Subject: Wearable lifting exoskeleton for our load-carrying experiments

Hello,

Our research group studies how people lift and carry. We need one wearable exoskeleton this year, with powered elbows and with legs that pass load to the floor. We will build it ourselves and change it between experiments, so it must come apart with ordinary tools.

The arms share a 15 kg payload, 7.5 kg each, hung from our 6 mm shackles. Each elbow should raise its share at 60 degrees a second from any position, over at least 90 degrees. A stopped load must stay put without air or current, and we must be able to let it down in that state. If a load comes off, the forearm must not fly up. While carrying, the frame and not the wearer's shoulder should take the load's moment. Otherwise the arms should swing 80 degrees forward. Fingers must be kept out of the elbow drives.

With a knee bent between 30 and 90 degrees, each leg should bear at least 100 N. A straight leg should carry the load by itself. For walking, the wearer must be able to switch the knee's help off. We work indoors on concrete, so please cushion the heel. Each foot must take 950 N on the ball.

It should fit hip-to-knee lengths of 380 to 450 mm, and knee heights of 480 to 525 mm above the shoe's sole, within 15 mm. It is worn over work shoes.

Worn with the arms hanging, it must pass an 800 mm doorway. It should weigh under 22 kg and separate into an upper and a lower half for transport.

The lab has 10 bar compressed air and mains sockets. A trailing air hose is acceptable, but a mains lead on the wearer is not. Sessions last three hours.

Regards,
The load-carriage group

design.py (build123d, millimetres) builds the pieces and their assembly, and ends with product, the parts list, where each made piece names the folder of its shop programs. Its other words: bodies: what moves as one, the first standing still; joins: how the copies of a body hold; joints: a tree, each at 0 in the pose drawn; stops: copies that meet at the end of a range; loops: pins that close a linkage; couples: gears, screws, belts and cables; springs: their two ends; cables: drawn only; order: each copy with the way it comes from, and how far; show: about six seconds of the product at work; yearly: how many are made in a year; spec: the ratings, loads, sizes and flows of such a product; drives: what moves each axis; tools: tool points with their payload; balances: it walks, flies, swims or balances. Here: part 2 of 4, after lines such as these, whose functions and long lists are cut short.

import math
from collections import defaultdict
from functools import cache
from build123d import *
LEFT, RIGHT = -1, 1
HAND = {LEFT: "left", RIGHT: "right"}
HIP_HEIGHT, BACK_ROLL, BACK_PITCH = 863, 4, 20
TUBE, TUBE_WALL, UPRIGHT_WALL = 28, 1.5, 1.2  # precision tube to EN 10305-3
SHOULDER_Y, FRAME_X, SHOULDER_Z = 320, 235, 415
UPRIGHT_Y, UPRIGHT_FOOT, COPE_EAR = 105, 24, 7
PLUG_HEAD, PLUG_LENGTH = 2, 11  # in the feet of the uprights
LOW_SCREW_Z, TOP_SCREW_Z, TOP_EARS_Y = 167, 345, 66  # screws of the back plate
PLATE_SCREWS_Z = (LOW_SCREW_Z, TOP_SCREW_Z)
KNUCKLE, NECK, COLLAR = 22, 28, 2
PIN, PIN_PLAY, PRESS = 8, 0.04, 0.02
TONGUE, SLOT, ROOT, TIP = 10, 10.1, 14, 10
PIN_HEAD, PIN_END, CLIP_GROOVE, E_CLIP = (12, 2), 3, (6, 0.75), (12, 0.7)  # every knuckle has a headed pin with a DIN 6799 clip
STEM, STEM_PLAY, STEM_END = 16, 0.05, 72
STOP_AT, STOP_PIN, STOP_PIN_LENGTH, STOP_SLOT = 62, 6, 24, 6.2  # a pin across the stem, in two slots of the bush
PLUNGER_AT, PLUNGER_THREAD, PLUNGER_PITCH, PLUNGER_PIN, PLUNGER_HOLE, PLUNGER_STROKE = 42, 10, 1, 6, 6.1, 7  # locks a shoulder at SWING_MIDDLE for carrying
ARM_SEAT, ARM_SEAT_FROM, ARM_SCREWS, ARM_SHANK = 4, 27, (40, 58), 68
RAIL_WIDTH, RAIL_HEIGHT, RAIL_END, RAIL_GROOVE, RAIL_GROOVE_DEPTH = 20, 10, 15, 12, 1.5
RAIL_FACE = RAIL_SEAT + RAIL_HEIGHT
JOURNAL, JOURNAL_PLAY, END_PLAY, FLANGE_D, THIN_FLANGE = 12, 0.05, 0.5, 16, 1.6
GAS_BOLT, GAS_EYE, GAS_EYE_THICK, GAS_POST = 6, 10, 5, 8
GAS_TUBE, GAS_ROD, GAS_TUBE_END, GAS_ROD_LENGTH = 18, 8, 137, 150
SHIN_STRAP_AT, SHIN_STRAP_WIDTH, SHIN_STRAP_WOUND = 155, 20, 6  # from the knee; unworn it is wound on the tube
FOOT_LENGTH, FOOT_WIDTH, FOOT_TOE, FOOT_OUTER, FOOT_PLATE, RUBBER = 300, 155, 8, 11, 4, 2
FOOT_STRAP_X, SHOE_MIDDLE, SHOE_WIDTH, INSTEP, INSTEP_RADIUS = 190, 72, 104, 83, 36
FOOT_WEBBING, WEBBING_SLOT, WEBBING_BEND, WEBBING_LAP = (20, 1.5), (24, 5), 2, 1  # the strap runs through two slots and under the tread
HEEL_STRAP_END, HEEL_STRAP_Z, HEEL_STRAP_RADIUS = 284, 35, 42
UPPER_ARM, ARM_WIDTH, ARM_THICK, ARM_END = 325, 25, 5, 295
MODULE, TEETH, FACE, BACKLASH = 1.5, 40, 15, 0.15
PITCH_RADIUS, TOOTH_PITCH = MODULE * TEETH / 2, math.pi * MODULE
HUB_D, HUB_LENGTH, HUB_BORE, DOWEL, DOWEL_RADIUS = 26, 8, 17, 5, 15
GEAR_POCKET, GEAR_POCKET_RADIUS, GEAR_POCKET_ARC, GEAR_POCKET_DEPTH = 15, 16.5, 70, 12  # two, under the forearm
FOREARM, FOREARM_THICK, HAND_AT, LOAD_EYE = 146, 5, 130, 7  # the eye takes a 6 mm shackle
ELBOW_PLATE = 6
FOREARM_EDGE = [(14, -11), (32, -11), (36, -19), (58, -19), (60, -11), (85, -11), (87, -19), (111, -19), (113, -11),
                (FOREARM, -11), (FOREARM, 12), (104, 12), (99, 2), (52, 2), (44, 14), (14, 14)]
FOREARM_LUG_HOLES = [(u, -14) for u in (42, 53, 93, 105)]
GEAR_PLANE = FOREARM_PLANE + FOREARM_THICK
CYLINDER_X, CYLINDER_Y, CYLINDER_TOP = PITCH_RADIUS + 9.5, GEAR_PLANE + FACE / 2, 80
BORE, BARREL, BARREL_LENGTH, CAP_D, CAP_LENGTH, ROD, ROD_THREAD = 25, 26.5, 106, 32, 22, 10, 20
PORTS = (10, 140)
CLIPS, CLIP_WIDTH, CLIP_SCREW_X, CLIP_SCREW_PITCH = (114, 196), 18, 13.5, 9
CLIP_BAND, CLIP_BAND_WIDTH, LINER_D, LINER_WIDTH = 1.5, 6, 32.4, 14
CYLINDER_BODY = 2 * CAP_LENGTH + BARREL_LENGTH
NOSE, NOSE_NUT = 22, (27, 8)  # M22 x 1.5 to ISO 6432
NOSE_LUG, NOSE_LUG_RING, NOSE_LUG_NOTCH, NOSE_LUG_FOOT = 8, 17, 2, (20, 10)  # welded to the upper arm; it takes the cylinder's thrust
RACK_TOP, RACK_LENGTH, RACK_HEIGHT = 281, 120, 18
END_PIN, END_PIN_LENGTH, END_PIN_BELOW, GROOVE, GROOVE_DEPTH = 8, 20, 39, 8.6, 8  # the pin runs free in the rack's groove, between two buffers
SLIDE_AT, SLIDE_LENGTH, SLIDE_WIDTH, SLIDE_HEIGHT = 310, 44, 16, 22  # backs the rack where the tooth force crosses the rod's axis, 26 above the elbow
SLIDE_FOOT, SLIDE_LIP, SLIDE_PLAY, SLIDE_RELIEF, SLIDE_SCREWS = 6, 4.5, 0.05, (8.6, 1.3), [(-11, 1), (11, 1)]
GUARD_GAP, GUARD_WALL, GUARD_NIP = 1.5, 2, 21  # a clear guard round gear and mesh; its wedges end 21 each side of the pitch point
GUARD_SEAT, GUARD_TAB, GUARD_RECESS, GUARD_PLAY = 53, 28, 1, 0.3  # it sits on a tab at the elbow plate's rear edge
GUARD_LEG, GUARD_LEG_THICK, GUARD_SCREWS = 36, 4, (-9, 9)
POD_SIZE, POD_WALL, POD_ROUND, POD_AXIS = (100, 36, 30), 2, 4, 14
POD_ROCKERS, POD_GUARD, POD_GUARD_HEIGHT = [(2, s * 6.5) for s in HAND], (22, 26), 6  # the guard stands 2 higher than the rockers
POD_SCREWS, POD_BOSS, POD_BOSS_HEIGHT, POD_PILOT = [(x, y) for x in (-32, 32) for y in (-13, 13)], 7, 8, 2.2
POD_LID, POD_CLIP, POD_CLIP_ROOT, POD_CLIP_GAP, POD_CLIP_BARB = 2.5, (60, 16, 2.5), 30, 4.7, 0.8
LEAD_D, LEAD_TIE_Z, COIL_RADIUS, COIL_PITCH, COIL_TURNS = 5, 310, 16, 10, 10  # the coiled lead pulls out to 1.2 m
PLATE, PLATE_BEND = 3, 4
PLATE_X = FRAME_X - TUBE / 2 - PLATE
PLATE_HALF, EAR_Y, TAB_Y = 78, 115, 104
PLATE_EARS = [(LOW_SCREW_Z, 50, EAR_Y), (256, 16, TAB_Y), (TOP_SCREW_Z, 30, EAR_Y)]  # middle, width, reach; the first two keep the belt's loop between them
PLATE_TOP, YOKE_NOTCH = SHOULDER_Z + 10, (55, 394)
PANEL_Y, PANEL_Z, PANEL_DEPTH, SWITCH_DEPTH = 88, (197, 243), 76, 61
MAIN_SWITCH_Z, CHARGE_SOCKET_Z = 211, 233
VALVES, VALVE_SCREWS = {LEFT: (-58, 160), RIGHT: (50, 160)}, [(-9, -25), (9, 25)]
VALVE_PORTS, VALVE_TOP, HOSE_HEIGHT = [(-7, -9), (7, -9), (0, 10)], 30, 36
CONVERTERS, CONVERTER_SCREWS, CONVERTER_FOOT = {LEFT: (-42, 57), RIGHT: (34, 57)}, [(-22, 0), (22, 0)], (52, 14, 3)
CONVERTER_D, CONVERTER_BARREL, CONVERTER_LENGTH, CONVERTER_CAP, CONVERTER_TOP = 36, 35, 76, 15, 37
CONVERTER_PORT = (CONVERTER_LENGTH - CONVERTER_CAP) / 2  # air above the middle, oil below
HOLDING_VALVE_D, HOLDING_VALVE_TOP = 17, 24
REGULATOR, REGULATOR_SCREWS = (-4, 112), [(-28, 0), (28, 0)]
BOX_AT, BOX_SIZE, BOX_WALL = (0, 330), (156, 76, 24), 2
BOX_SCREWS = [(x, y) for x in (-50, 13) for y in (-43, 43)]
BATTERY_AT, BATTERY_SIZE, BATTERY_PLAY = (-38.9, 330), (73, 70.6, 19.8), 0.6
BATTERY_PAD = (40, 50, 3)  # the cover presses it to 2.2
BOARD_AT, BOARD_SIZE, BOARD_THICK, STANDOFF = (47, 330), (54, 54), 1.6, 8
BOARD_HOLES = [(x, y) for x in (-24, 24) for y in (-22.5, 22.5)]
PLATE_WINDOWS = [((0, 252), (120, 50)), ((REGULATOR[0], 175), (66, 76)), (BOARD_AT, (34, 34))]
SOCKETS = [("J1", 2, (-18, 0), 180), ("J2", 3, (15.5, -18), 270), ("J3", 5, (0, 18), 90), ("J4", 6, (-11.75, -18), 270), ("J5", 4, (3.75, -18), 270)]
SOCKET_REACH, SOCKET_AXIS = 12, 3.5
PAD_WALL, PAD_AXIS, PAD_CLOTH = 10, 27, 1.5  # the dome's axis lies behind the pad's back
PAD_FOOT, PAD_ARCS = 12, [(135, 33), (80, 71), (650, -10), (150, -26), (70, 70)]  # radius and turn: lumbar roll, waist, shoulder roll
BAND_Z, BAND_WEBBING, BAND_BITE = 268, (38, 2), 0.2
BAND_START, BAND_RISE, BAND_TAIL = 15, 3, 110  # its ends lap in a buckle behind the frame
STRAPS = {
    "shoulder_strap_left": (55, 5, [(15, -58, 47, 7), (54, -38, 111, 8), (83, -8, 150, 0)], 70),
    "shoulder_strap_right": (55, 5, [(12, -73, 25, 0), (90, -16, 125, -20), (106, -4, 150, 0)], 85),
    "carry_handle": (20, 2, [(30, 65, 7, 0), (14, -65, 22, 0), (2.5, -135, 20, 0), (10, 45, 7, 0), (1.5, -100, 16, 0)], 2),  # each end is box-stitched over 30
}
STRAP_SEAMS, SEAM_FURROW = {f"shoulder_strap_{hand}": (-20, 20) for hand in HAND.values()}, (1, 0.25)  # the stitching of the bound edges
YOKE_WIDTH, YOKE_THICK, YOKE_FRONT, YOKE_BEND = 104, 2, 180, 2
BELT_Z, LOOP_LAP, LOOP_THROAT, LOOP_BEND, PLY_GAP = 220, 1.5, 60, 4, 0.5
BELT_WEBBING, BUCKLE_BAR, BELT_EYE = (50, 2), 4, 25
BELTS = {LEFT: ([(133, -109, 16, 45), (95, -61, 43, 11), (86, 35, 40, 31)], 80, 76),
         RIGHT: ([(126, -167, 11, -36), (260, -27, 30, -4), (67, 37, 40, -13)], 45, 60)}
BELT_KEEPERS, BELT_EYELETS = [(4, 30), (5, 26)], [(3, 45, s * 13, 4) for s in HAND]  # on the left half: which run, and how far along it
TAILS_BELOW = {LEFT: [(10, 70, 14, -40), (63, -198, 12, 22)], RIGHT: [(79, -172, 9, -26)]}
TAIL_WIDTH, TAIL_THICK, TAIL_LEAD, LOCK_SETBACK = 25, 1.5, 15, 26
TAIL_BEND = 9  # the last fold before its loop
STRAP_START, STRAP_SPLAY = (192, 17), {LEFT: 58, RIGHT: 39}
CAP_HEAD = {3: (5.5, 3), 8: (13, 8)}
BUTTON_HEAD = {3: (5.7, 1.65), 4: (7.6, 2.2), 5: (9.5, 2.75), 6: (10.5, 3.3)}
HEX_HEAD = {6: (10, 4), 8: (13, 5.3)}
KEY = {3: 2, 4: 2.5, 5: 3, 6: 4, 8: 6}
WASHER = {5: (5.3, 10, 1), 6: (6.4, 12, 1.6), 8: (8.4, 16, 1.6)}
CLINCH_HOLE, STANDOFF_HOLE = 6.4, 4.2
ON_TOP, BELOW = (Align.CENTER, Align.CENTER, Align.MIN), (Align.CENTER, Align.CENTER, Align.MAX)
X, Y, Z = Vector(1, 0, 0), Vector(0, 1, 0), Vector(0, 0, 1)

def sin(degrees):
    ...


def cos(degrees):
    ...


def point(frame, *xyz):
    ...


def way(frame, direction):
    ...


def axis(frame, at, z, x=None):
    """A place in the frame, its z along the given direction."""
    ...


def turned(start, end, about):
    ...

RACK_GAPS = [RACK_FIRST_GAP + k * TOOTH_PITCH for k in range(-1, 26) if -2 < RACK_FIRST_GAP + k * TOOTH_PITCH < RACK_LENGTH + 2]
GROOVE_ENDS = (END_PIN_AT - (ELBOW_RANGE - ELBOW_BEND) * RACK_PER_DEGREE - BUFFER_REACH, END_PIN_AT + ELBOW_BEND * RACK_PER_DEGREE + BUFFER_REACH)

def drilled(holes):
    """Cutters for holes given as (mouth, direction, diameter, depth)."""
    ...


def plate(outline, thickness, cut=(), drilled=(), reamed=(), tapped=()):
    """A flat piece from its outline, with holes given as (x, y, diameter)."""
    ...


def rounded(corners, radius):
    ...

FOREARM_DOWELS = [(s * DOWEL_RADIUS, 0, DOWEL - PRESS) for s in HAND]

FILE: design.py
FOREARM_HOLES = {"drilled": [(0, 0, JOURNAL + 0.2), (HAND_AT, 0, LOAD_EYE), *((u, v, 4.3) for u, v in FOREARM_LUG_HOLES)], "reamed": FOREARM_DOWELS}


def forearm_outline():
    with BuildSketch() as outline:
        add(rounded(FOREARM_EDGE, 1.5))
        Circle(DOWEL_RADIUS + 7)
    return outline.sketch


def make_forearm():
    return plate(forearm_outline(), FOREARM_THICK, **FOREARM_HOLES)


GEAR_DOWELS = [(Vector(x, y, 0), Z, d, 10) for x, y, d in FOREARM_DOWELS]
GEAR_POCKET_STARTS = [s * 90 - GEAR_POCKET_ARC / 2 for s in HAND]


def make_elbow_gear():
    base, root, tip = PITCH_RADIUS * cos(20), PITCH_RADIUS - 1.25 * MODULE, PITCH_RADIUS + MODULE

    def involute(r):
        return math.sqrt((r / base) ** 2 - 1) - math.acos(base / r)

    def flank(r, hand):
        half = (TOOTH_PITCH - BACKLASH) / 4 / PITCH_RADIUS + involute(PITCH_RADIUS) - involute(max(r, base))
        return r * math.cos(half), hand * r * math.sin(half)

    radii = [base + (tip - base) * k / 4 for k in range(5)]
    with BuildSketch() as tooth:
        with BuildLine():
            for hand in HAND:
                Spline(*(flank(r, hand) for r in radii))
            RadiusArc(flank(tip, 1), flank(tip, -1), tip)
            Polyline(flank(base, -1), flank(root - 1, -1), flank(root - 1, 1), flank(base, 1))
        make_face()
    with BuildPart() as part:
        with BuildSketch():
            Circle(root)
            with PolarLocations(0, TEETH):
                add(tooth.sketch)
        extrude(amount=FACE)
        Cylinder(HUB_D / 2, FACE + HUB_LENGTH, align=ON_TOP)
        with Locations((0, 0, FACE + HUB_LENGTH)):
            CounterBoreHole(JOURNAL / 2, HUB_BORE / 2, HUB_LENGTH)
        add(drilled(GEAR_DOWELS), mode=Mode.SUBTRACT)
        with BuildSketch():
            for start in GEAR_POCKET_STARTS:
                SlotArc(Edge.make_circle(GEAR_POCKET_RADIUS, start_angle=start, end_angle=start + GEAR_POCKET_ARC), GEAR_POCKET)
        extrude(amount=GEAR_POCKET_DEPTH, mode=Mode.SUBTRACT)
    return part.part


RACK_PITCH_LINE = PITCH_RADIUS - CYLINDER_X
RACK_TIPS = RACK_PITCH_LINE - MODULE
RACK_ROD_HOLE = (Vector(0, 0, 0), X, ROD, ROD_THREAD + 2)


def make_rack(side):
    """x along the piston rod, teeth toward -y; the end pin's groove is on the face toward the wearer."""
    depth, flank = 2.25 * MODULE, math.tan(math.radians(20))
    mouth = (TOOTH_PITCH + BACKLASH) / 4 + MODULE * flank
    with BuildPart() as part:
        with BuildSketch():
            with Locations((0, RACK_TIPS)):
                Rectangle(RACK_LENGTH, RACK_HEIGHT, align=Align.MIN)
            with Locations(*((x, RACK_TIPS) for x in RACK_GAPS)):
                Polygon((-mouth, 0), (mouth, 0), (mouth - depth * flank, depth), (depth * flank - mouth, depth), align=None, mode=Mode.SUBTRACT)
        extrude(amount=FACE / 2, both=True)
        with BuildSketch(Plane.XY.offset(side * FACE / 2)), Locations((sum(GROOVE_ENDS) / 2, 0)):
            SlotCenterToCenter(GROOVE_ENDS[1] - GROOVE_ENDS[0], GROOVE)
        extrude(amount=-side * GROOVE_DEPTH, mode=Mode.SUBTRACT)
        add(drilled([RACK_ROD_HOLE]), mode=Mode.SUBTRACT)
    return part.part


SLIDE_FACE = RACK_TIPS + RACK_HEIGHT + SLIDE_PLAY
SLIDE_BACK, SLIDE_AXIS = SLIDE_FACE + SLIDE_LIP, CYLINDER_Y - ARM_SEAT


def make_rack_slide():
    """x along the rack, y backward from the rod's axis. The rack's back runs on two greased lands, which also keep it from rolling; the rod nut passes between them."""
    with BuildPart() as part:
        with BuildSketch(Plane.YZ):
            with Locations((SLIDE_BACK, 0)):
                Rectangle(SLIDE_WIDTH, SLIDE_HEIGHT, align=(Align.MAX, Align.MIN))
            with Locations((SLIDE_FACE, SLIDE_FOOT)):
                Rectangle(SLIDE_WIDTH, SLIDE_HEIGHT, align=(Align.MAX, Align.MIN), mode=Mode.SUBTRACT)
            with Locations((SLIDE_FACE, SLIDE_AXIS)):
                Rectangle(2 * SLIDE_RELIEF[1], SLIDE_RELIEF[0], mode=Mode.SUBTRACT)
        extrude(amount=SLIDE_LENGTH / 2, both=True)
        with Locations(*((x, y, SLIDE_FOOT) for x, y in SLIDE_SCREWS)):
            Hole(4 / 2, SLIDE_FOOT)
    return part.part


def make_gear_guard():
    """x along the rack, y backward from the elbow, z outward. The forearm swings under its rim, and a wedge fills each nip between gear and rack."""
    room, rack_side, leg = PITCH_RADIUS + MODULE + GUARD_GAP, PITCH_RADIUS - MODULE - GUARD_GAP, GUARD_SEAT - GUARD_RECESS
    foot, rim, lid = ARM_SEAT - ELBOW_PLATE - GUARD_WALL, GEAR_PLANE + GUARD_GAP, GEAR_PLANE + FACE + GUARD_GAP
    wedge = Vector(PITCH_RADIUS, rack_side)
    touch = wedge.normalized().rotate(Axis.Z, -math.degrees(math.acos((room + GUARD_WALL) / wedge.length))) * (room + GUARD_WALL)
    flank = [(touch.X, touch.Y), (wedge.X, wedge.Y), (GUARD_LEG / 2, leg + GUARD_LEG_THICK)]
    with BuildPart() as part:
        with BuildSketch(Plane.XY.offset(rim)):
            Circle(room + GUARD_WALL)
            Polygon(*flank, *((-x, y) for x, y in flank[::-1]), align=None)
        extrude(amount=lid + GUARD_WALL - rim)
        with BuildSketch(Plane.XY.offset(rim)):  # room for gear, mesh and rack
            Circle(room)
            Rectangle(2 * GUARD_NIP, rack_side, align=(Align.CENTER, Align.MIN))
            with Locations((0, rack_side)):
                Rectangle(RACK_LENGTH, GUARD_SEAT, align=(Align.CENTER, Align.MIN))
        extrude(amount=lid - rim, mode=Mode.SUBTRACT)
        with Locations((0, leg, foot)):
            Box(GUARD_LEG, GUARD_LEG_THICK, lid - foot, align=(Align.CENTER, Align.MIN, Align.MIN))
            Box(GUARD_TAB + 2 * GUARD_PLAY, GUARD_RECESS, ARM_SEAT - foot, align=(Align.CENTER, Align.MIN, Align.MIN), mode=Mode.SUBTRACT)
        with Locations((0, 0, lid + GUARD_WALL)):
            Hole(HUB_D / 2 + GUARD_GAP)
        chamfer(part.edges().group_by(Axis.Z)[-1], 0.5)
        add(drilled([(Vector(u, leg, ARM_SEAT - ELBOW_PLATE / 2), Y, 3.4, GUARD_LEG_THICK) for u in GUARD_SCREWS]), mode=Mode.SUBTRACT)
    return part.part


# ======== Hand control: the stop button at +x, the lead at -x, a rocker for each elbow under the thumb

ROCKER_BODY, ROCKER_PLAY, ROCKER_CATCH = (13.4, 9, 12), 0.3, 0.65
STOP_BUTTON_HOLE, GLAND_HOLE = 16.3, 12.3  # 16 mm panel standard; M12 gland
POD_ROOM = (POD_SIZE[0] - 2 * POD_WALL, POD_SIZE[1] - 2 * POD_WALL, POD_SIZE[2] - POD_WALL)


def make_switch_pod():
    length, width, height = POD_SIZE
    with BuildPart() as part:
        Box(length, width, height, align=ON_TOP)
        fillet(part.edges().filter_by(Axis.X).group_by(Axis.Z)[-1], POD_ROUND)
        with BuildSketch(Plane.XY.offset(height - POD_WALL)), Locations((POD_ROCKERS[0][0], 0)):
            RectangleRounded(*(size + 2 * POD_WALL for size in POD_GUARD), 2 + POD_WALL)
            RectangleRounded(*POD_GUARD, 2, mode=Mode.SUBTRACT)
        extrude(amount=POD_WALL + POD_GUARD_HEIGHT)
        with BuildSketch(Plane.YZ), Locations((0, POD_ROOM[2])):
            RectangleRounded(POD_ROOM[1], 2 * height, POD_ROUND - POD_WALL, align=(Align.CENTER, Align.MAX))
        extrude(amount=POD_ROOM[0] / 2, both=True, mode=Mode.SUBTRACT)
        with BuildSketch(), Locations(*POD_SCREWS):
            Circle(POD_BOSS / 2)
            Circle(POD_PILOT / 2, mode=Mode.SUBTRACT)
        extrude(amount=POD_BOSS_HEIGHT)
        with BuildSketch(Plane.XY.offset(height)), Locations(*POD_ROCKERS):
            Rectangle(*(size + ROCKER_PLAY for size in ROCKER_BODY[:2]))
        extrude(amount=-POD_WALL, mode=Mode.SUBTRACT)
        add(drilled([(Vector(s * length / 2, 0, POD_AXIS), -X * s, d, POD_WALL) for s, d in ((1, STOP_BUTTON_HOLE), (-1, GLAND_HOLE))]), mode=Mode.SUBTRACT)
    return part.part


def make_pod_lid():
    """With a spring clip whose barb hooks under the belt where that lies double, at the back or beside the buckle."""
    (length, width, thick), root = POD_CLIP, POD_CLIP_ROOT
    back, edge, tip = -POD_LID - POD_CLIP_GAP, root - BELT_WEBBING[0], root - length
    with BuildPart() as part:
        Box(*POD_SIZE[:2], POD_LID, align=BELOW)
        Box(POD_SIZE[0] / 2, POD_ROOM[1] - 2 * ROCKER_PLAY, 1, align=ON_TOP)  # locates it in the pod
        with BuildSketch(Plane.XZ):
            Polygon((root + 4, -POD_LID), (root, -POD_LID), (root, back), (edge, back), (edge - 0.5, back + POD_CLIP_BARB), (edge - 2, back + POD_CLIP_BARB),
                    (tip, back - 1), (tip, back - thick), (root + 4, back - thick), align=None)
        extrude(amount=width / 2, both=True)
        with Locations(*POD_SCREWS):
            Hole(3.2 / 2)
    return part.part


# ======== Back plate and controls: x to the right, y up, z backward

def offset_from(at, places):
    return [(at[0] + x, at[1] + y) for x, y in places]


PLATE_CLINCH = [*((s * UPRIGHT_Y, z) for s in HAND for z in PLATE_SCREWS_Z), *((s * TOP_EARS_Y, SHOULDER_Z) for s in HAND)]
PLATE_STANDOFFS = offset_from(BOARD_AT, BOARD_HOLES)
PLATE_TAPPED = [*(p for units, screws in ((VALVES, VALVE_SCREWS), (CONVERTERS, CONVERTER_SCREWS)) for at in units.values() for p in offset_from(at, screws)),
                *offset_from(REGULATOR, REGULATOR_SCREWS), *offset_from(BOX_AT, BOX_SCREWS)]
PANEL_ROOT = PANEL_Y - PLATE - PLATE_BEND
CHARGE_SOCKET_HOLE, MAIN_SWITCH_HOLE = 8.2, (19.2, 12.9)  # M8 panel socket; 19 x 13 rocker cut-out


def back_plate_outline():
    half = [(42, 24), (PLATE_HALF, 55),
            *(p for z, width, reach in PLATE_EARS for p in ((PLATE_HALF, z - width / 2), (reach, z - width / 2), (reach, z + width / 2), (PLATE_HALF, z + width / 2))),
            (PLATE_HALF, PLATE_TOP), (YOKE_NOTCH[0], PLATE_TOP), YOKE_NOTCH]
    with BuildSketch() as outline:
        add(rounded(half + [(-x, y) for x, y in half[::-1]], 4))
        with Locations((0, PANEL_Z[0])):
            Rectangle(PANEL_ROOT, PANEL_Z[1] - PANEL_Z[0], align=Align.MIN)
        for at, size in PLATE_WINDOWS:
            with Locations(at):
                RectangleRounded(*size, 10, mode=Mode.SUBTRACT)
    return outline.sketch


def make_back_plate():
    holes = [(x, y, d) for places, d in ((PLATE_CLINCH, CLINCH_HOLE), (PLATE_STANDOFFS, STANDOFF_HOLE), (PLATE_TAPPED, 3)) for x, y in places]
    with BuildPart() as part:
        add(plate(back_plate_outline(), PLATE, holes))
        root = part.faces().filter_by(Axis.X).filter_by(lambda face: abs(face.center().X - PANEL_ROOT) < 0.01)[0]
        revolve(root, Axis((PANEL_ROOT, 0, PLATE + PLATE_BEND), -Y), 90)
        with BuildSketch(Plane.YZ.offset(PANEL_Y)):  # the switch panel, behind the wearer's right side
            with Locations((PANEL_Z[0], PLATE + PLATE_BEND)):
                Rectangle(PANEL_Z[1] - PANEL_Z[0], PANEL_DEPTH - PLATE - PLATE_BEND, align=Align.MIN)
            with Locations((CHARGE_SOCKET_Z, SWITCH_DEPTH)):
                Circle(CHARGE_SOCKET_HOLE / 2, mode=Mode.SUBTRACT)
            with Locations((MAIN_SWITCH_Z, SWITCH_DEPTH)):
                Rectangle(*MAIN_SWITCH_HOLE, mode=Mode.SUBTRACT)
        extrude(amount=-PLATE)
    return part.part


LEAD_HEIGHT = STANDOFF - PLATE + BOARD_THICK + SOCKET_AXIS


def make_control_cover():
    length, width, height = BOX_SIZE
    divider = BATTERY_AT[0] - BOX_AT[0] + BATTERY_SIZE[0] / 2 + BATTERY_PLAY + BOX_WALL / 2
    with BuildPart() as part:
        Box(length, width, height, align=ON_TOP)
        fillet(part.edges().filter_by(Axis.Z), 2)
        with BuildSketch(), Locations(*BOX_SCREWS):
            RectangleRounded(12, 13, 3)
        extrude(amount=3)
        Box(length - 2 * BOX_WALL, width - 2 * BOX_WALL, height - BOX_WALL, align=ON_TOP, mode=Mode.SUBTRACT)
        with Locations((divider, 0)):
            Box(BOX_WALL, width - BOX_WALL, height - 1, align=ON_TOP)
        with Locations(*((x, y, 3) for x, y in BOX_SCREWS)):
            Hole(3.4 / 2)
        notches = [(BOARD_AT[0] - BOX_AT[0] + x, math.copysign(width / 2, y)) for ref, poles, (x, y), facing in SOCKETS[1:]]
        with Locations(*notches, (divider, 0)):  # ways for the leads
            Box(LEAD_D + 1, LEAD_D + 1, LEAD_HEIGHT + (LEAD_D + 1) / 2, align=ON_TOP, mode=Mode.SUBTRACT)
    return part.part


def make_control_board():
    with BuildSketch() as outline:
        Rectangle(*BOARD_SIZE)
    return plate(outline.sketch, BOARD_THICK, [(x, y, 3.2) for x, y in BOARD_HOLES])


# ======== Harness

def pad_curve(inset=0):
    """The profile of the pad's dome, or the curve that lies inset within it. Its last arc closes on the axis."""
    here, heading = Vector(PAD_FOOT + inset, 0), Y
    with BuildLine() as profile:
        for radius, turn in PAD_ARCS:
            arc = JernArc(here, heading, radius - math.copysign(inset, turn), -turn)
            here, heading = arc @ 1, arc % 1
        closing = 180 - sum(turn for radius, turn in PAD_ARCS)
        JernArc(here, heading, here.Y / sin(closing), -closing)
    return profile.wire()


@cache
def pad_body(inset):
    """A cushion with a flat back at z = 0: a straight wall under a dome."""
    profile = pad_curve(inset)
    with BuildPart() as part:
        with BuildSketch(Plane.XY.offset(-PAD_AXIS)):
            with BuildLine():
                add(profile)
                Line(profile @ 0, profile @ 1)
            make_face()
        revolve(axis=Axis((0, 0, -PAD_AXIS), X), revolution_arc=180)
        split(bisect_by=Plane.XY.offset(PAD_WALL))
        extrude(part.faces().sort_by(Axis.Z)[0], PAD_WALL)
    return part.part


def make_pad_core():
    return pad_body(PAD_CLOTH)


def make_pad_cover():
    with BuildPart() as part:
        add(pad_body(0))
        add(pad_body(PAD_CLOTH), mode=Mode.SUBTRACT)
    return part.part


def strap_path(strap):
    """Along a strap's underside: the sections through each fold, and the place where the strap ends."""
    width, thickness, folds, last = strap
    here, sections = Location(), []
    for run, angle, radius, skew in folds:
        line = here * Pos(run, 0, 0) * Rot(Z=-skew)
        centre = thickness + radius if angle > 0 else -radius
        drift = math.radians(abs(angle)) * (radius + thickness / 2) * math.tan(math.radians(skew))
        sections.append([line * Pos(0, drift * k / 8, centre) * Rot(Y=-angle * k / 8) * Pos(0, 0, -centre) for k in range(9)])
        here = sections[-1][-1] * Rot(Z=skew)
    return sections, here * Pos(last, 0, 0)


def strap_run(name, k):
    """Where a strap's straight run begins: 0 is the first, -1 the last."""
    folds = STRAPS[name][2]
    return [Location(), *(places[-1] * Rot(Z=fold[3]) for places, fold in zip(strap_path(STRAPS[name])[0], folds))][k]


def band_strap():
    """The band round the pad's waist and behind the uprights; its end rises over its start in the middle of the back."""
    width, thickness = BAND_WEBBING
    waist = max(p.Y for p in pad_curve().positions([k / 400 for k in range(400)]) if abs(p.X - BAND_Z) < width / 2) - BAND_BITE
    to_upright = Vector(FRAME_X - PLATE_X - PAD_AXIS, UPRIGHT_Y)
    slant = math.degrees(math.atan2(to_upright.Y, to_upright.X) + math.acos((waist - TUBE / 2) / to_upright.length))
    side, ramp = math.sqrt(to_upright.length**2 - (waist - TUBE / 2) ** 2), (thickness + WEBBING_LAP) / sin(BAND_RISE)
    return width, thickness, [(UPRIGHT_Y + BAND_START, -slant, TUBE / 2, 0), (side, 2 * slant - 360, waist, 0), (side, BAND_RISE - slant, TUBE / 2, 0),
                              (ramp, -BAND_RISE, TUBE / 2, 0)], BAND_TAIL


def webbing_eye(radius, bend, angle, thickness):
    """Webbing that has gone round a bar and closes on itself at an angle: the length of that ramp, and how far from the bar the plies meet."""
    ramp = (radius * (1 + cos(angle)) - (bend + thickness) * (1 - cos(angle)) - PLY_GAP) / sin(angle)
    return ramp, ramp * cos(angle) + (radius + bend + thickness) * sin(angle)


BELT_RAMP, BELT_THROAT = webbing_eye(TUBE / 2, LOOP_BEND, LOOP_THROAT, BELT_WEBBING[1])
BELT_LAP = LOOP_LAP * BELT_WEBBING[0]


def belt_strap(side):
    """From its stitched lap round the upright; it closes in an eye round the buckle's bar, and its spare length lies back along it."""
    (width, thickness), (folds, to_bar, spare) = BELT_WEBBING, BELTS[side]
    (run, angle, radius, skew), bar = folds[-1], BUCKLE_BAR / 2
    ramp, eye = webbing_eye(bar, bar, BELT_EYE, thickness)
    return width, thickness, [(BELT_LAP, LOOP_THROAT, LOOP_BEND, 0), (BELT_RAMP, -180 - LOOP_THROAT, TUBE / 2, 0), *folds,
                              (to_bar, 180 + BELT_EYE, bar, 0), (ramp, -BELT_EYE, bar, 0), (to_bar - eye, -angle, radius - thickness - PLY_GAP, -skew)], spare


def yoke_strap():
    """A sleeve round the shoulder tube. Its two plies meet in front, where three rows of stitches close it through the ends of the shoulder straps."""
    under = FRAME_X - TUBE / 2 - YOKE_THICK - YOKE_BEND - YOKE_FRONT
    return YOKE_WIDTH, YOKE_THICK, [(under, -90, YOKE_BEND, 0), (TUBE / 2 - YOKE_BEND, 180, TUBE / 2, 0), (YOKE_THICK + PLY_GAP, 90, TUBE / 2, 0)], FRAME_X - YOKE_FRONT


FOOT_STRAP_START, FOOT_STRAP_SPARE = 10, 125  # from the middle of the buckle to the sewn end and to the free end


def foot_strap():
    """One loop from its buckle on the instep, down through the tread, under it, and up through the buckle again.

    Its arch is 239 as it lies; let out to 280 over a work shoe, it leaves 70 beyond the buckle to pull on."""
    width, thickness = FOOT_WEBBING
    top, side, lap = SHOE_WIDTH - 2 * INSTEP_RADIUS, INSTEP - INSTEP_RADIUS + FOOT_PLATE - WEBBING_BEND, thickness + WEBBING_LAP
    hanging = FOOT_STRAP_SPARE - top / 2 - math.pi / 2 * (INSTEP_RADIUS + lap + thickness / 2)
    return width, thickness, [(top / 2 + FOOT_STRAP_START, -90, INSTEP_RADIUS, 0), (side, -90, WEBBING_BEND, 0), (SHOE_WIDTH - 2 * WEBBING_BEND, -90, WEBBING_BEND, 0),
                              (side + lap, -90, INSTEP_RADIUS, 0), (top, -90, INSTEP_RADIUS + lap, 0)], hanging

def heel_strap():
    """Round the heel; both ends are bar-tacked inside the foot strap, which draws the shoe back into it."""
    width, thickness = FOOT_WEBBING
    side = HEEL_STRAP_END - HEEL_STRAP_RADIUS - FOOT_STRAP_X + width / 2
    return width, thickness, [(side, -90, HEEL_STRAP_RADIUS, 0), (SHOE_WIDTH - 2 * (thickness + HEEL_STRAP_RADIUS), -90, HEEL_STRAP_RADIUS, 0)], side


def shoulder_strap_start(side):
    """In the back frame."""
    thickness = STRAPS[f"shoulder_strap_{HAND[side]}"][1]
    return Pos(STRAP_START[0], side * STRAP_START[1], SHOULDER_Z + TUBE / 2 - thickness) * Rot(Z=180 - side * STRAP_SPLAY[side])


def tail_start(side):
    """In the back frame, on the shoulder strap."""
    width, thickness, folds, last = strap = STRAPS[f"shoulder_strap_{HAND[side]}"]
    return shoulder_strap_start(side) * strap_path(strap)[0][1][0] * Rot(Z=folds[1][3]) * Pos(-TAIL_LEAD, 0, thickness)


def tail_strap(side):
    """It follows its shoulder strap and hangs in a loop; a last fold turns it square to the upright, and it goes round that under the back plate's ear."""
    width, thickness, over, last = STRAPS[f"shoulder_strap_{HAND[side]}"]
    (first, *over), (second, *below) = [(run, angle, radius + thickness, skew) for run, angle, radius, skew in over[1:]], TAILS_BELOW[side]
    folds = [(TAIL_LEAD, *first[1:]), *over, (last + second[0], *second[1:]), *below]

    def after(*more):
        return tail_start(side) * strap_path((TAIL_WIDTH, TAIL_THICK, [*folds, *more], 0))[1]

    across = way(after().inverse(), Z * side)
    skew = math.degrees(math.atan((1 - across.Y) / across.X))
    crease = Vector(sin(skew), cos(skew))
    turn = -turned(crease.cross(Y), crease.cross(across), crease), TAIL_BEND, skew
    upright, folded = (FRAME_X, side * UPRIGHT_Y, 0), after((0, *turn))
    run = (point(folded.inverse(), *upright).Z - TAIL_THICK - TUBE / 2) / way(after(), X).dot(way(folded, Z))
    to_upright, ramp = point(after((run, *turn)).inverse(), *upright).X, webbing_eye(TUBE / 2, LOOP_BEND, LOOP_THROAT, TAIL_THICK)[0]
    return TAIL_WIDTH, TAIL_THICK, [*folds, (run, *turn), (to_upright, 180 + LOOP_THROAT, TUBE / 2, 0), (ramp, -LOOP_THROAT, LOOP_BEND, 0)], LOOP_LAP * TAIL_WIDTH


STRAPS.update({f"{name}_{hand}": strap(side) for name, strap in (("strap_tail", tail_strap), ("belt", belt_strap)) for side, hand in HAND.items()},
              yoke=yoke_strap(), pad_band=band_strap(), foot_strap=foot_strap(), heel_strap=heel_strap())
STRAP_HOLES = {"belt_left": BELT_EYELETS}  # (which run, along it, across, diameter)


def make_strap(name):
    width, thickness, folds, last = STRAPS[name]
    sections, end = strap_path(STRAPS[name])
    furrows = [(y + s * SEAM_FURROW[0] / 2, thickness - SEAM_FURROW[1] * (s == 0)) for y in STRAP_SEAMS.get(name, []) for s in (-1, 0, 1)]
    corners = [(-width / 2, 0), (width / 2, 0), (width / 2, thickness), *furrows[::-1], (-width / 2, thickness)]

    def section(place, skew=0):
        return Face(Wire.make_polygon([point(place, 0, y / cos(skew), z) for y, z in corners]))

    with BuildPart() as part:
        before = section(Location())
        for fold, places in zip(folds, sections):
            loft([before, section(places[0], fold[3])], ruled=True)
            loft([section(place, fold[3]) for place in places])
            before = section(places[-1], fold[3])
        loft([before, section(end)], ruled=True)
        for run, along, across, d in STRAP_HOLES.get(name, []):
            with Locations(strap_run(name, run) * Pos(along, across, thickness / 2)):
                Cylinder(d / 2, 2 * thickness, mode=Mode.SUBTRACT)
    return part.part


# ======== Bought parts

def hexagon(across_flats):
    RegularPolygon(across_flats / 2, 6, major_radius=False)


def make_screw(standard, d, length):
    with BuildPart() as part:
        Cylinder(d / 2, length, align=BELOW)
        chamfer(part.edges().group_by(Axis.Z)[0], min(0.6, 0.12 * d))
        if standard == "ISO4017":
            with BuildSketch():
                hexagon(HEX_HEAD[d][0])
            extrude(amount=HEX_HEAD[d][1])
            return part.part
        if standard == "ISO10642":
            top = 0
            Cone(d / 2, 1.12 * d, 0.62 * d, align=BELOW)
        elif standard == "ISO4762":
            across, top = CAP_HEAD[d]
            Cylinder(across / 2, top, align=ON_TOP)
        else:
            across, top = BUTTON_HEAD.get(d, (5.5, 2.4))
            with BuildSketch(Plane.XZ):
                with BuildLine():
                    RadiusArc((across / 2, 0.15 * top), (0.42 * d, top), -0.6 * across)
                    Polyline((0.42 * d, top), (0, top), (0, 0), (across / 2, 0), (across / 2, 0.15 * top))
                make_face()
            revolve(axis=Axis.Z)
        with BuildSketch(Plane.XY.offset(top)):
            hexagon(KEY.get(d, 2))
        extrude(amount=-0.33 * d, mode=Mode.SUBTRACT)
    return part.part


def make_ring(bore, outside, length):
    with BuildPart() as part:
        Cylinder(outside / 2, length, align=ON_TOP)
        Cylinder(bore / 2, length, align=ON_TOP, mode=Mode.SUBTRACT)
    return part.part


def make_nut(d, across_flats, height, with_insert=0):
    with BuildPart() as part:
        with BuildSketch():
            hexagon(across_flats)
        extrude(amount=height)
        if with_insert:
            Cylinder(0.46 * across_flats, with_insert, align=ON_TOP)
        Cylinder(d / 2, 4 * height, mode=Mode.SUBTRACT)
    return part.part


def make_dowel(d, length):
    with BuildPart() as part:
        Cylinder(d / 2, length, align=ON_TOP)
        chamfer(part.edges().filter_by(GeomType.CIRCLE), 0.1 * d)
    return part.part


PIN_GRIP = KNUCKLE + 0.2


def make_knuckle_pin():
    with BuildPart() as part:
        Cylinder(PIN / 2, PIN_GRIP + PIN_END, align=BELOW)
        chamfer(part.edges().group_by(Axis.Z)[0], 0.6)
        Cylinder(PIN_HEAD[0] / 2, PIN_HEAD[1], align=ON_TOP)
        with BuildSketch(Plane.XY.offset(-PIN_GRIP)):
            Circle(PIN)
            Circle(CLIP_GROOVE[0] / 2, mode=Mode.SUBTRACT)
        extrude(amount=-CLIP_GROOVE[1], mode=Mode.SUBTRACT)
    return part.part


def make_e_clip():
    """Its mouth is toward +x."""
    with BuildPart() as part:
        add(make_ring(CLIP_GROOVE[0], *E_CLIP))
        Box(E_CLIP[0], 0.88 * CLIP_GROOVE[0], E_CLIP[1], align=(Align.MIN, Align.CENTER, Align.MIN), mode=Mode.SUBTRACT)
    return part.part


PLUNGER_NOSE, PLUNGER_BODY, PLUNGER_KNOB = (TUBE - STEM) / 2 - 0.2, 12, (21, 12)


def make_plunger_body():
    with BuildPart() as part:
        Cylinder(PLUNGER_THREAD / 2, PLUNGER_NOSE, align=BELOW)
        Cylinder(PLUNGER_THREAD / 2, PLUNGER_BODY, align=ON_TOP)
        with BuildSketch():
            hexagon(13)
        extrude(amount=5)
        Cylinder(PLUNGER_PIN / 2 + 0.03, 4 * PLUNGER_BODY, mode=Mode.SUBTRACT)
    return part.part


def make_plunger_pin():
    """Drawn back, where a quarter turn of its knob leaves it."""
    with BuildPart() as part:
        with Locations((0, 0, PLUNGER_BODY + PLUNGER_STROKE)):
            Cylinder(PLUNGER_PIN / 2, PLUNGER_BODY + PLUNGER_STROKE + PLUNGER_NOSE, align=BELOW)
            chamfer(part.edges().group_by(Axis.Z)[0], 0.5)
            Cylinder(PLUNGER_KNOB[0] / 2, PLUNGER_KNOB[1], align=ON_TOP)
            fillet(part.edges().group_by(Axis.Z)[-1], 4)
    return part.part


def make_clinch_nut():
    with BuildPart() as part:
        Cylinder(8.7 / 2, 2, align=ON_TOP)
        Cylinder(CLINCH_HOLE / 2, 0.9, align=BELOW)
        Cylinder(5 / 2, 10, mode=Mode.SUBTRACT)
    return part.part


def make_hose_clamp():
    """Worm-drive clamp, drawn tight round a tube and its rail."""
    def drawn_round(stock):
        corner = Vector(RAIL_WIDTH / 2, RAIL_FACE)
        touch = corner.normalized().rotate(Axis.Z, -math.degrees(math.acos(TUBE / 2 / corner.length))) * (TUBE / 2)
        with BuildSketch() as outline:
            with BuildLine():
                ThreePointArc(touch, (0, -TUBE / 2), (-touch.X, touch.Y))
                Polyline(touch, corner, (-corner.X, corner.Y), (-touch.X, touch.Y))
            make_face()
            if stock:
                offset(amount=stock)
        return outline.sketch

    with BuildPart() as part:
        with BuildSketch():
            add(drawn_round(0.7))
            with Locations((-TUBE / 2 - 4.2, -2)):
                RectangleRounded(8, 14, 2)
            add(drawn_round(0), mode=Mode.SUBTRACT)
        extrude(amount=4.5, both=True)
        with BuildSketch(Plane.XZ.offset(9)), Locations((-TUBE / 2 - 4.7, 0)):
            hexagon(6)
        extrude(amount=5)
    return part.part


def gas_spring_eye():
    with BuildSketch() as eye:
        Circle(GAS_TUBE / 2)
        with Locations((8, 0)):
            Rectangle(12, 10)
        Circle(GAS_EYE / 2 + 0.05, mode=Mode.SUBTRACT)
    return eye.sketch


def make_gas_spring_tube():
    with BuildPart() as part:
        extrude(gas_spring_eye(), amount=GAS_EYE_THICK / 2, both=True)
        with Locations(Plane.YZ.offset(13)):
            Cone(5, GAS_TUBE / 2, 5, align=ON_TOP)
        with Locations(Plane.YZ.offset(GAS_TUBE_END)):
            Cylinder(GAS_TUBE / 2, GAS_TUBE_END - 18, align=BELOW)
            Cylinder(GAS_ROD / 2 + 0.03, GAS_TUBE_END - 22, align=BELOW, mode=Mode.SUBTRACT)
    return part.part


def make_gas_spring_rod():
    with BuildPart() as part:
        with Locations(Plane.YZ):
            Cylinder(GAS_ROD / 2, GAS_ROD_LENGTH, align=BELOW)
        chamfer(part.edges().group_by(Axis.X)[-1], 0.5)
    return part.part


# The air cylinder hangs down z from its rear cap, with its G1/8 ports toward +y.
CAP_SPIGOT, PORT_FACE, G18, NOSE_LENGTH = 4, 15, 9.7, NOSE_LUG + NOSE_NUT[1]


def make_cylinder_barrel():
    with BuildPart() as part:
        with Locations((0, 0, -CAP_LENGTH)):
            Cylinder(BARREL / 2, BARREL_LENGTH, align=BELOW)
            Cylinder(BORE / 2, BARREL_LENGTH, align=BELOW, mode=Mode.SUBTRACT)
    return part.part


def cylinder_port(z):
    return [*drilled([(Vector(0, CAP_D / 2, z), -Y, G18, 8), (Vector(0, CAP_D / 2, z), -Y, 14, CAP_D / 2 - PORT_FACE), (Vector(0, CAP_D / 2, z), -Y, 3, 10)])]


def make_cylinder_rear_cap():
    with BuildPart() as part:
        Cylinder(CAP_D / 2, CAP_LENGTH, align=BELOW)
        chamfer(part.edges().group_by(Axis.Z)[-1], 2)
        Cylinder(BORE / 2 + PRESS / 2, CAP_LENGTH + CAP_SPIGOT, align=BELOW)
        with BuildSketch():
            Circle(NOSE / 2)
            Rectangle(17, 30, mode=Mode.INTERSECT)
        extrude(amount=21)
        with Locations((0, 0, 12)):
            Cylinder(4, 30, rotation=(0, 90, 0), mode=Mode.SUBTRACT)
        add([*cylinder_port(-PORTS[0]), *drilled([(-Z * (CAP_LENGTH + CAP_SPIGOT), Z, 14, 14 + CAP_SPIGOT)])], mode=Mode.SUBTRACT)
    return part.part


def make_cylinder_front_cap():
    with BuildPart() as part:
        with Locations((0, 0, -CYLINDER_BODY)):
            Cylinder(CAP_D / 2, CAP_LENGTH, align=ON_TOP)
            chamfer(part.edges().group_by(Axis.Z)[0], 3)
            Cylinder(BORE / 2 + PRESS / 2, CAP_LENGTH + CAP_SPIGOT, align=ON_TOP)
            Cylinder(NOSE / 2, NOSE_LENGTH, align=BELOW)
            Cylinder(ROD / 2 + 0.03, 3 * CAP_LENGTH, mode=Mode.SUBTRACT)
        add([*cylinder_port(-PORTS[1]), *drilled([(Z * (CAP_LENGTH + CAP_SPIGOT - CYLINDER_BODY), -Z, 14, 14 + CAP_SPIGOT)])], mode=Mode.SUBTRACT)
    return part.part


PISTON_TO_TIP = 171


def make_piston_rod():
    """From the threaded tip up to the piston."""
    with BuildPart() as part:
        Cylinder(ROD / 2, PISTON_TO_TIP, align=ON_TOP)
        with Locations((0, 0, PISTON_TO_TIP)):
            Cylinder(BORE / 2 - 0.04, 18, align=BELOW)
    return part.part


def make_cylinder_clip():
    """The steel band of a rubber-lined P-clip; its two ends lie on each other on the outer face of the upper arm."""
    tail = ARM_SEAT + ARM_THICK - CYLINDER_Y
    with BuildPart() as part:
        Cylinder(LINER_D / 2 + CLIP_BAND, CLIP_BAND_WIDTH)
        with Locations((-CYLINDER_X + CLIP_SCREW_X - 4.5, tail, 0)):
            Box(CYLINDER_X - CLIP_SCREW_X, 2 * CLIP_BAND, CLIP_WIDTH, align=(Align.MIN, Align.MIN, Align.CENTER))
        Cylinder(LINER_D / 2, CLIP_WIDTH, mode=Mode.SUBTRACT)
        add(drilled([(Vector(CLIP_SCREW_X - CYLINDER_X, tail, s * CLIP_SCREW_PITCH / 2), Y, 4.3, 2 * CLIP_BAND) for s in HAND]), mode=Mode.SUBTRACT)
    return part.part


def make_clip_liner():
    with BuildPart() as part:
        Cylinder(LINER_D / 2, LINER_WIDTH)
        fillet(part.edges().filter_by(GeomType.CIRCLE), 1.2)
        Cylinder(BARREL / 2 - 0.25, LINER_WIDTH, mode=Mode.SUBTRACT)  # as it is before the clip squeezes it
    return part.part


FLOW_ELBOW_HEIGHT, FLOW_ELBOW_REACH, VALVE_ELBOW_HEIGHT, VALVE_ELBOW_REACH = 9, 19, HOSE_HEIGHT - VALVE_TOP, 15


def hose_elbow(thread, length, body, height, reach, mouths=(X,)):
    """A swivel push-in elbow for 6 mm hose, on its sealing face, its mouth toward +x; with two mouths, a tee."""
    with BuildPart() as part:
        Cylinder(thread / 2, length, align=BELOW)
        Cylinder(body / 2, height + 5.8, align=ON_TOP)
        with Locations(*(Plane(Z * height, z_dir=mouth) for mouth in mouths)):
            Cylinder(5.2, reach, align=ON_TOP)
        for mouth in mouths:
            add(drilled([(Z * height, -Z, 2.4, height + length), (Z * height - mouth, mouth, 2.6, reach), (Z * height + mouth * reach, -mouth, 6, 8)]), mode=Mode.SUBTRACT)
    return part.part


def make_flow_control():
    with BuildPart() as part:
        add(hose_elbow(G18, 6, 13, FLOW_ELBOW_HEIGHT, FLOW_ELBOW_REACH))
        with Locations((0, 0, FLOW_ELBOW_HEIGHT + 5.8)):
            Cylinder(3.5, 6, align=ON_TOP)
    return part.part


def make_pressure_reducer():
    with BuildPart() as part:
        add(hose_elbow(G18, 6, 13, FLOW_ELBOW_HEIGHT, FLOW_ELBOW_REACH))
        with BuildSketch(Plane.XY.offset(FLOW_ELBOW_HEIGHT + 5.8)):
            hexagon(11)
        extrude(amount=12)
    return part.part


def make_rack_buffer():
    with BuildPart() as part:
        Cylinder(GROOVE / 2 + PRESS, GROOVE_DEPTH, align=ON_TOP)  # as the groove squeezes it
    return part.part


def make_converter():
    """Air above a floating piston drives the oil below it; it lies along y on its foot, and its inside is not drawn."""
    with BuildPart() as part:
        Box(*CONVERTER_FOOT, align=ON_TOP)
        with Locations(*CONVERTER_SCREWS):
            Hole(3.3 / 2)
        with Locations((0, 0, CONVERTER_D / 2 + 0.5)):
            Cylinder(CONVERTER_BARREL / 2, CONVERTER_LENGTH, rotation=(90, 0, 0))
            with Locations(*((0, s * CONVERTER_PORT) for s in HAND)):
                Cylinder(CONVERTER_D / 2, CONVERTER_CAP, rotation=(90, 0, 0))
            with Locations(Pos(0, -CONVERTER_PORT) * Rot(Y=55)):  # filling and bleed screw
                Cylinder(3, CONVERTER_D / 2 + 5, align=ON_TOP)
        with Locations(*((0, s * CONVERTER_PORT, CONVERTER_TOP) for s in HAND)):
            Cylinder(7, 6, align=BELOW)
        add(drilled([(Vector(0, s * CONVERTER_PORT, CONVERTER_TOP), -Z, d, 7) for s, d in ((1, 5), (-1, G18))]), mode=Mode.SUBTRACT)
    return part.part


def make_holding_valve():
    """On its sealing face, the oil's mouth toward +x, the release button opposite and the air pilot on top."""
    with BuildPart() as part:
        add(hose_elbow(G18, 6, HOLDING_VALVE_D, FLOW_ELBOW_HEIGHT, FLOW_ELBOW_REACH))
        with BuildSketch(Plane.XY.offset(HOLDING_VALVE_TOP)):
            hexagon(14)
        extrude(amount=-10)
        with Locations(Plane.YZ * Pos(0, FLOW_ELBOW_HEIGHT, -5)):
            Cylinder(4, 8, align=BELOW)
        add(drilled([(Z * HOLDING_VALVE_TOP, -Z, 5, 6)]), mode=Mode.SUBTRACT)
    return part.part


def make_pilot_tee():
    return hose_elbow(5, 4, 11, VALVE_ELBOW_HEIGHT, VALVE_ELBOW_REACH, (X, -X))


def make_valve_elbow():
    return hose_elbow(5, 4, 11, VALVE_ELBOW_HEIGHT, VALVE_ELBOW_REACH)


VALVE_LEAD = (0, 63, 9)


def make_solenoid_valve():
    with BuildPart() as part:
        Box(27, 62, 17, align=ON_TOP)
        with Locations(*((0, s * 47, 0) for s in HAND)):  # coils
            Box(20, 32, 19, align=ON_TOP)
        Box(27, 36, VALVE_TOP, align=ON_TOP)  # port block
        with Locations(*((0, s * 12, 8) for s in HAND)):  # exhaust silencers
            Cylinder(4, 39, rotation=(0, 90, 0))
        add(drilled([*((Vector(x, y, 0), Z, 3.3, 17) for x, y in VALVE_SCREWS), *((Vector(x, y, VALVE_TOP), -Z, 5, 6) for x, y in VALVE_PORTS)]), mode=Mode.SUBTRACT)
    return part.part


REGULATOR_HALF, TEE_HEIGHT, TEE_REACH, INLET_LENGTH = 15, VALVES[LEFT][1] + VALVE_PORTS[2][1] - REGULATOR[1] - 15, 16, 58


def make_regulator():
    with BuildPart() as part:
        Box(64, 2 * REGULATOR_HALF, 3, align=ON_TOP)
        Box(28, 2 * REGULATOR_HALF, 46, align=ON_TOP)
        Cylinder(11, 62, align=ON_TOP)  # knob
        with Locations(Plane.YZ * Pos(0, 30, 14)):  # gauge
            Cylinder(12, 10, align=ON_TOP)
        add(drilled([*((Vector(x, y, 0), Z, 3.3, 3) for x, y in REGULATOR_SCREWS), *((Vector(0, s * REGULATOR_HALF, HOSE_HEIGHT), -Y * s, G18, 7) for s in HAND),
                     (Vector(0, -REGULATOR_HALF, HOSE_HEIGHT), Y, 4, 2 * REGULATOR_HALF)]), mode=Mode.SUBTRACT)
    return part.part


def make_air_tee():
    with BuildPart() as part:
        Cylinder(G18 / 2, 6, align=BELOW)
        Cylinder(5, TEE_HEIGHT, align=ON_TOP)
        with BuildSketch():
            hexagon(13)
        extrude(amount=6)
        with Locations((0, 0, TEE_HEIGHT)):
            Cylinder(5.5, 2 * TEE_REACH, rotation=(0, 90, 0))
        add(drilled([(Z * TEE_HEIGHT, -Z, 4, TEE_HEIGHT + 6), (Vector(-TEE_REACH, 0, TEE_HEIGHT), X, 6, 2 * TEE_REACH)]), mode=Mode.SUBTRACT)
    return part.part


def make_air_inlet():
    """Sliding shut-off valve with the quick coupling for the supply hose."""
    with BuildPart() as part:
        Cylinder(G18 / 2, 6, align=BELOW)
        with BuildSketch():
            hexagon(14)
        extrude(amount=6)
        Cylinder(6, INLET_LENGTH, align=ON_TOP)
        for z, d, length in ((10, 20, 18), (36, 16, 16)):
            with Locations((0, 0, z)):
                Cylinder(d / 2, length, align=ON_TOP)
        add(drilled([(-Z * 6, Z, 4, INLET_LENGTH), (Z * INLET_LENGTH, -Z, 6, 10)]), mode=Mode.SUBTRACT)
    return part.part


def make_battery():
    with BuildPart() as part:
        Box(*BATTERY_SIZE, align=ON_TOP)
        fillet(part.edges().filter_by(Axis.Y), 8)
    return part.part


def make_board_socket(poles):
    """JST XH side-entry socket with its keyed plug in it, mouth toward +x."""
    with BuildPart() as part:
        with Locations((-2.3, 0, 0)):
            Box(11.5, 2.5 * poles + 2.4, 6.1, align=(Align.MIN, Align.CENTER, Align.MIN))
        with Locations((0, 0, SOCKET_AXIS)):
            Box(SOCKET_REACH - 2, 2.5 * poles + 0.8, 4, align=(Align.MIN, Align.CENTER, Align.CENTER))
    return part.part


STOP_BUTTON_DEPTH = 28


def make_stop_button():
    with BuildPart() as part:
        Cylinder(8, STOP_BUTTON_DEPTH, align=BELOW)
        Cylinder(10, 4, align=ON_TOP)
        Cylinder(6, 11, align=ON_TOP)
        with Locations((0, 0, 11)):
            Cylinder(15, 9, align=ON_TOP)
        fillet(part.edges().group_by(Axis.Z)[-1], 6)
    return part.part


def rocker(body, bezel, catch, panel):
    with BuildPart() as part:
        Box(*body, align=BELOW)
        Box(*bezel, align=ON_TOP)
        with BuildSketch(Plane.XZ):
            half = body[0] / 2 - 1.5
            Polygon((-half, 0), (half, 0), (half, bezel[2] + 2.5), (0, bezel[2] + 1), (-half, bezel[2] + 2.5), align=None)
        extrude(amount=body[1] / 2 - 1.2, both=True)
        with BuildSketch(Plane.XZ):  # snap catches
            tip, root = body[0] / 2 + catch, body[0] / 2 - 0.5
            Polygon((-tip, -panel - 0.1), (-root, -panel - 5), (root, -panel - 5), (tip, -panel - 0.1), align=None)
        extrude(amount=3, both=True)
    return part.part


def make_main_switch():
    return rocker((19, 12.7, 17), (21, 15, 2), 0.6, PLATE)


def make_arm_switch():
    return rocker(ROCKER_BODY, (15, 10.5, 1.5), ROCKER_CATCH, POD_WALL)


GLAND_LENGTH, CHARGE_SOCKET_DEPTH = 22, 13


def make_gland():
    with BuildPart() as part:
        Cylinder(6, 8, align=BELOW)
        Cylinder(6, GLAND_LENGTH, align=ON_TOP)
        with BuildSketch():
            hexagon(15)
        extrude(amount=3.5)
        with Locations((0, 0, GLAND_LENGTH)):
            Cylinder(8.35, 16.5, align=BELOW)
        chamfer(part.edges().group_by(Axis.Z)[-1], 2.3)
        Cylinder(3, 3 * GLAND_LENGTH, mode=Mode.SUBTRACT)
    return part.part


def make_charge_socket():
    with BuildPart() as part:
        Cylinder(6.5 / 2, CHARGE_SOCKET_DEPTH, align=BELOW)
        Cylinder(8 / 2, 8, align=BELOW)
        Cylinder(10 / 2, 2, align=ON_TOP)
        with Locations((0, 0, 2)):
            Hole(5.6 / 2, 9)
    return part.part


def make_battery_pad():
    with BuildPart() as part:
        Box(*BATTERY_PAD, align=ON_TOP)
    return part.part


def make_tube_plug():
    """A ribbed plug; the tube's end is at z = 0."""
    bore = TUBE - 2 * UPRIGHT_WALL
    with BuildPart() as part:
        Cylinder(TUBE / 2, PLUG_HEAD, align=BELOW)
        chamfer(part.edges().group_by(Axis.Z)[0], 1)
        Cylinder(bore / 2 - 1.5, PLUG_LENGTH, align=ON_TOP)
        with Locations(*((0, 0, z) for z in (3, 6, 9))):  # ribs, as the tube bends them back
            Cylinder(bore / 2 + 0.04, 1)
        Cylinder(bore / 2 - 3, PLUG_LENGTH, align=ON_TOP, mode=Mode.SUBTRACT)
    return part.part


LEAD_ON_TUBE = (TUBE + LEAD_D) / 2


def make_cable_tie():
    """Drawn tight round an upright and the lead that lies toward +x."""
    slant = math.degrees(math.acos((TUBE - LEAD_D) / 2 / LEAD_ON_TUBE))
    with BuildPart() as part:
        with BuildSketch():
            for stock, mode in ((1, Mode.ADD), (0, Mode.SUBTRACT)):
                circles = [(0, TUBE / 2 + stock), (LEAD_ON_TUBE, LEAD_D / 2 + stock)]
                Polygon(*((x + r * cos(slant), s * r * sin(slant)) for s in HAND for x, r in circles[::-s]), align=None, mode=mode)
                for x, r in circles:
                    with Locations((x, 0)):
                        Circle(r, mode=mode)
        extrude(amount=1.25, both=True)
    return part.part


def make_buckle(prongs):
    """Half of a 50 mm side-release buckle that adjusts at both ends. The belt runs round the bar at x = 0, and its pull locks the tail in the slot behind."""
    with BuildPart() as part:
        with BuildSketch():
            RectangleRounded(26, 58, 3)
            if prongs:
                with Locations(*((28, y) for y in (-17, 0, 17))):
                    RectangleRounded(38, 7, 3)
            else:
                with Locations((30, 0)):
                    RectangleRounded(44, 50, 3)
                with Locations(*((30, s * 29) for s in HAND)):
                    Circle(12, mode=Mode.SUBTRACT)
        extrude(amount=5, both=True)
        if not prongs:
            with Locations((14, 0, 0)):
                Box(40, 44, 6.4, align=(Align.MIN, Align.CENTER, Align.CENTER), mode=Mode.SUBTRACT)
        with Locations((7, 0, 0)):
            Box(16, BELT_WEBBING[0] + 1, 10, align=(Align.MAX, Align.CENTER, Align.CENTER), mode=Mode.SUBTRACT)
        with Locations((0, 0, -BUCKLE_BAR / 2 - BELT_WEBBING[1])):
            Box(26, BELT_WEBBING[0] + 1, 2 * BELT_WEBBING[1] + PLY_GAP, align=ON_TOP, mode=Mode.SUBTRACT)
        Cylinder(BUCKLE_BAR / 2, BELT_WEBBING[0] + 2, rotation=(90, 0, 0))
    return part.part


def make_belt_keeper():
    """A flat ring round the belt and its tail; the belt runs along x, its underside at z = 0."""
    opening = (BELT_WEBBING[0] + 5, 2 * BELT_WEBBING[1] + PLY_GAP)
    with BuildPart() as part:
        with BuildSketch(Plane.YZ), Locations((0, opening[1] / 2)):
            RectangleRounded(opening[0] + 5, opening[1] + 3, 2)
            Rectangle(*opening, mode=Mode.SUBTRACT)
        extrude(amount=10, both=True)
    return part.part


def make_cam_buckle(width, thickness):
    """One end of the webbing is sewn in it, and its sprung cam grips the other; drawn as one piece."""
    layers = 2 * thickness + WEBBING_LAP
    with BuildPart() as part:
        with BuildSketch(Plane.XY.offset(-1.5)):
            RectangleRounded(26, width + 7, 3)
        extrude(amount=layers + 4)
        with BuildSketch(Plane.XZ):  # the cam's thumb lever
            Polygon((-10, layers), (11, layers), (11, layers + 6), (5, layers + 5), (-10, layers + 3), align=None)
        extrude(amount=width / 2 - 1, both=True)
        Box(26, width + 1, layers, align=ON_TOP, mode=Mode.SUBTRACT)
    return part.part


def make_shin_strap():
    """Wound on the shank tube with its buckle toward +x; worn, it goes round tube and calf together."""
    with BuildPart() as part:
        Cylinder(TUBE / 2 + SHIN_STRAP_WOUND, SHIN_STRAP_WIDTH)
        with BuildSketch(Plane.YZ.offset(TUBE / 2 + SHIN_STRAP_WOUND - 2)):
            RectangleRounded(26, SHIN_STRAP_WIDTH + 7, 3)
        extrude(amount=10)
        with BuildSketch(Plane.YZ.offset(TUBE / 2 + SHIN_STRAP_WOUND + 8)):
            Rectangle(16, SHIN_STRAP_WIDTH - 2)
        extrude(amount=-2, mode=Mode.SUBTRACT)
        Cylinder(TUBE / 2, SHIN_STRAP_WIDTH, mode=Mode.SUBTRACT)
    return part.part


def make_ladder_lock():
    with BuildPart() as part:
        with BuildSketch(Plane.XY.offset(-1)):  # sewn down into the strap's padding
            RectangleRounded(30, 32, 4)
            with Locations((-7, 0), (5, 0)):
                RectangleRounded(7, 26, 1, mode=Mode.SUBTRACT)
        extrude(amount=5)
        Box(30, TAIL_WIDTH + 1, TAIL_THICK + 0.1, align=ON_TOP, mode=Mode.SUBTRACT)
    return part.part


# ======== Putting it together

PLACES, BODIES = defaultdict(list), defaultdict(list, back=[])
JOINS, JOINTS, STOPS, LOOPS, COUPLES, SPRINGS, DRIVES, TOOLS, CABLES, STANDARD = [], [], [], [], [], [], [], [], [], {}
KNEE_BENDS = {}
SCREW_NAMES = {"ISO4017": "Hex bolt", "ISO4762": "Cap screw", "ISO7380": "Button screw", "ISO10642": "Countersunk screw", "TAPPING": "Tapping screw"}
HOSE = "#deded8 plastic"

BACK = Pos(0, 0, HIP_HEIGHT) * Rot(X=BACK_ROLL) * Rot(Y=BACK_PITCH)
BACK_PLATE = axis(BACK, (PLATE_X, 0, 0), X, Y)
PLATE_REAR = BACK_PLATE * Pos(0, 0, PLATE)
BOARD = BACK_PLATE * Pos(*BOARD_AT, STANDOFF)
PANEL = axis(BACK_PLATE, (PANEL_Y, 0, SWITCH_DEPTH), X, Y)


def copy(piece, place, body):
    PLACES[piece].append(place)
    BODIES[body].append(f"{piece}-{len(PLACES[piece])}")
    return BODIES[body][-1]


def put(steps, piece, place, body, comes=Z, travel=40, onto=None, by=None, **how):
    """One step of the order: a copy comes to its place along its own direction, and may be joined there."""
    name = copy(piece, place, body)
    steps.append({"put": [name], **(how or {"from": way(place, comes), "travel": travel})})
    if by:
        JOINS.append([name, onto, by])
    return name


def put_group(steps, name, own_steps, comes, travel):
    steps += [{"group": name, "steps": own_steps}, {"put": ["@" + name], "from": comes, "travel": travel}]


def put_standard(steps, piece, size, place, body, **how):
    STANDARD[piece] = {"bought": size}
    return put(steps, piece, place, body, **how)


def put_screw(steps, standard, d, length, place, body, washer=False):
    """Every machine screw without a locknut goes in with medium threadlocker."""
    if washer:
        put_washer(steps, d, place, body)
        place = place * Pos(0, 0, WASHER[d][2])
    size = f"{d}x{length}" if standard == "TAPPING" else f"M{d}x{length}"
    return put_standard(steps, f"{SCREW_NAMES[standard]} {size}", f"{standard} {size}", place, body, travel=length + 3)


def put_washer(steps, d, place, body, travel=10):
    return put_standard(steps, f"Washer M{d}", f"ISO7089 M{d}", place, body, travel=travel)


def put_locknut(steps, d, place, body, washer=False):
    if washer:
        put_washer(steps, d, place, body, travel=25)
        place = place * Pos(0, 0, WASHER[d][2])
    return put_standard(steps, f"Locknut M{d}", f"ISO10511 M{d}", place, body, travel=15)


def put_dowel(steps, d, length, place, body, into):
    return put_standard(steps, f"Dowel {d}x{length}", f"ISO2338 {d}x{length}", place, body, comes=-Z, travel=length + 5, onto=into, by="press")


def put_pin_bush(steps, frame, body, into):
    return put(steps, "Pin bush", axis(frame, (0, -TONGUE / 2, 0), Y), body, travel=20, onto=into, by="press")


def put_pin(steps, frame, body, side=LEFT):
    """A knuckle's pin slides in from the given side, up to its head, and a clip keeps it there."""
    place = axis(frame, (0, side * KNUCKLE / 2, 0), Y * side, Z)
    pin = put(steps, "Knuckle pin", place, body, travel=PIN_GRIP + 2 * PIN_END)
    put_standard(steps, "Knuckle clip", f"DIN6799 {CLIP_GROOVE[0]}", place * Pos(0, 0, -PIN_GRIP - CLIP_GROOVE[1]) * Rot(Z=-90 * side), body,
                 comes=-X, travel=15, onto=pin, by="snap")


def put_swivel(steps, bush, place, body, stem, stem_place, stem_body, across):
    """A bush over a stem, and the stop pin through both; gives the pin and the bush."""
    bush = put(steps, bush, place, body, travel=50)
    return [put(steps, "Stop pin", axis(stem_place, across * (-STOP_PIN_LENGTH / 2) + Z * STOP_AT, across), stem_body, travel=30, onto=stem, by="press"), bush]


def put_cross_bolt(steps, frame, z, body):
    """Through a tube along the frame's z and what sits in it; the head is toward -x."""
    put_screw(steps, "ISO7380", 6, 35, axis(frame, (-TUBE / 2, 0, z), -X), body)
    put_locknut(steps, 6, axis(frame, (TUBE / 2, 0, z), X), body)
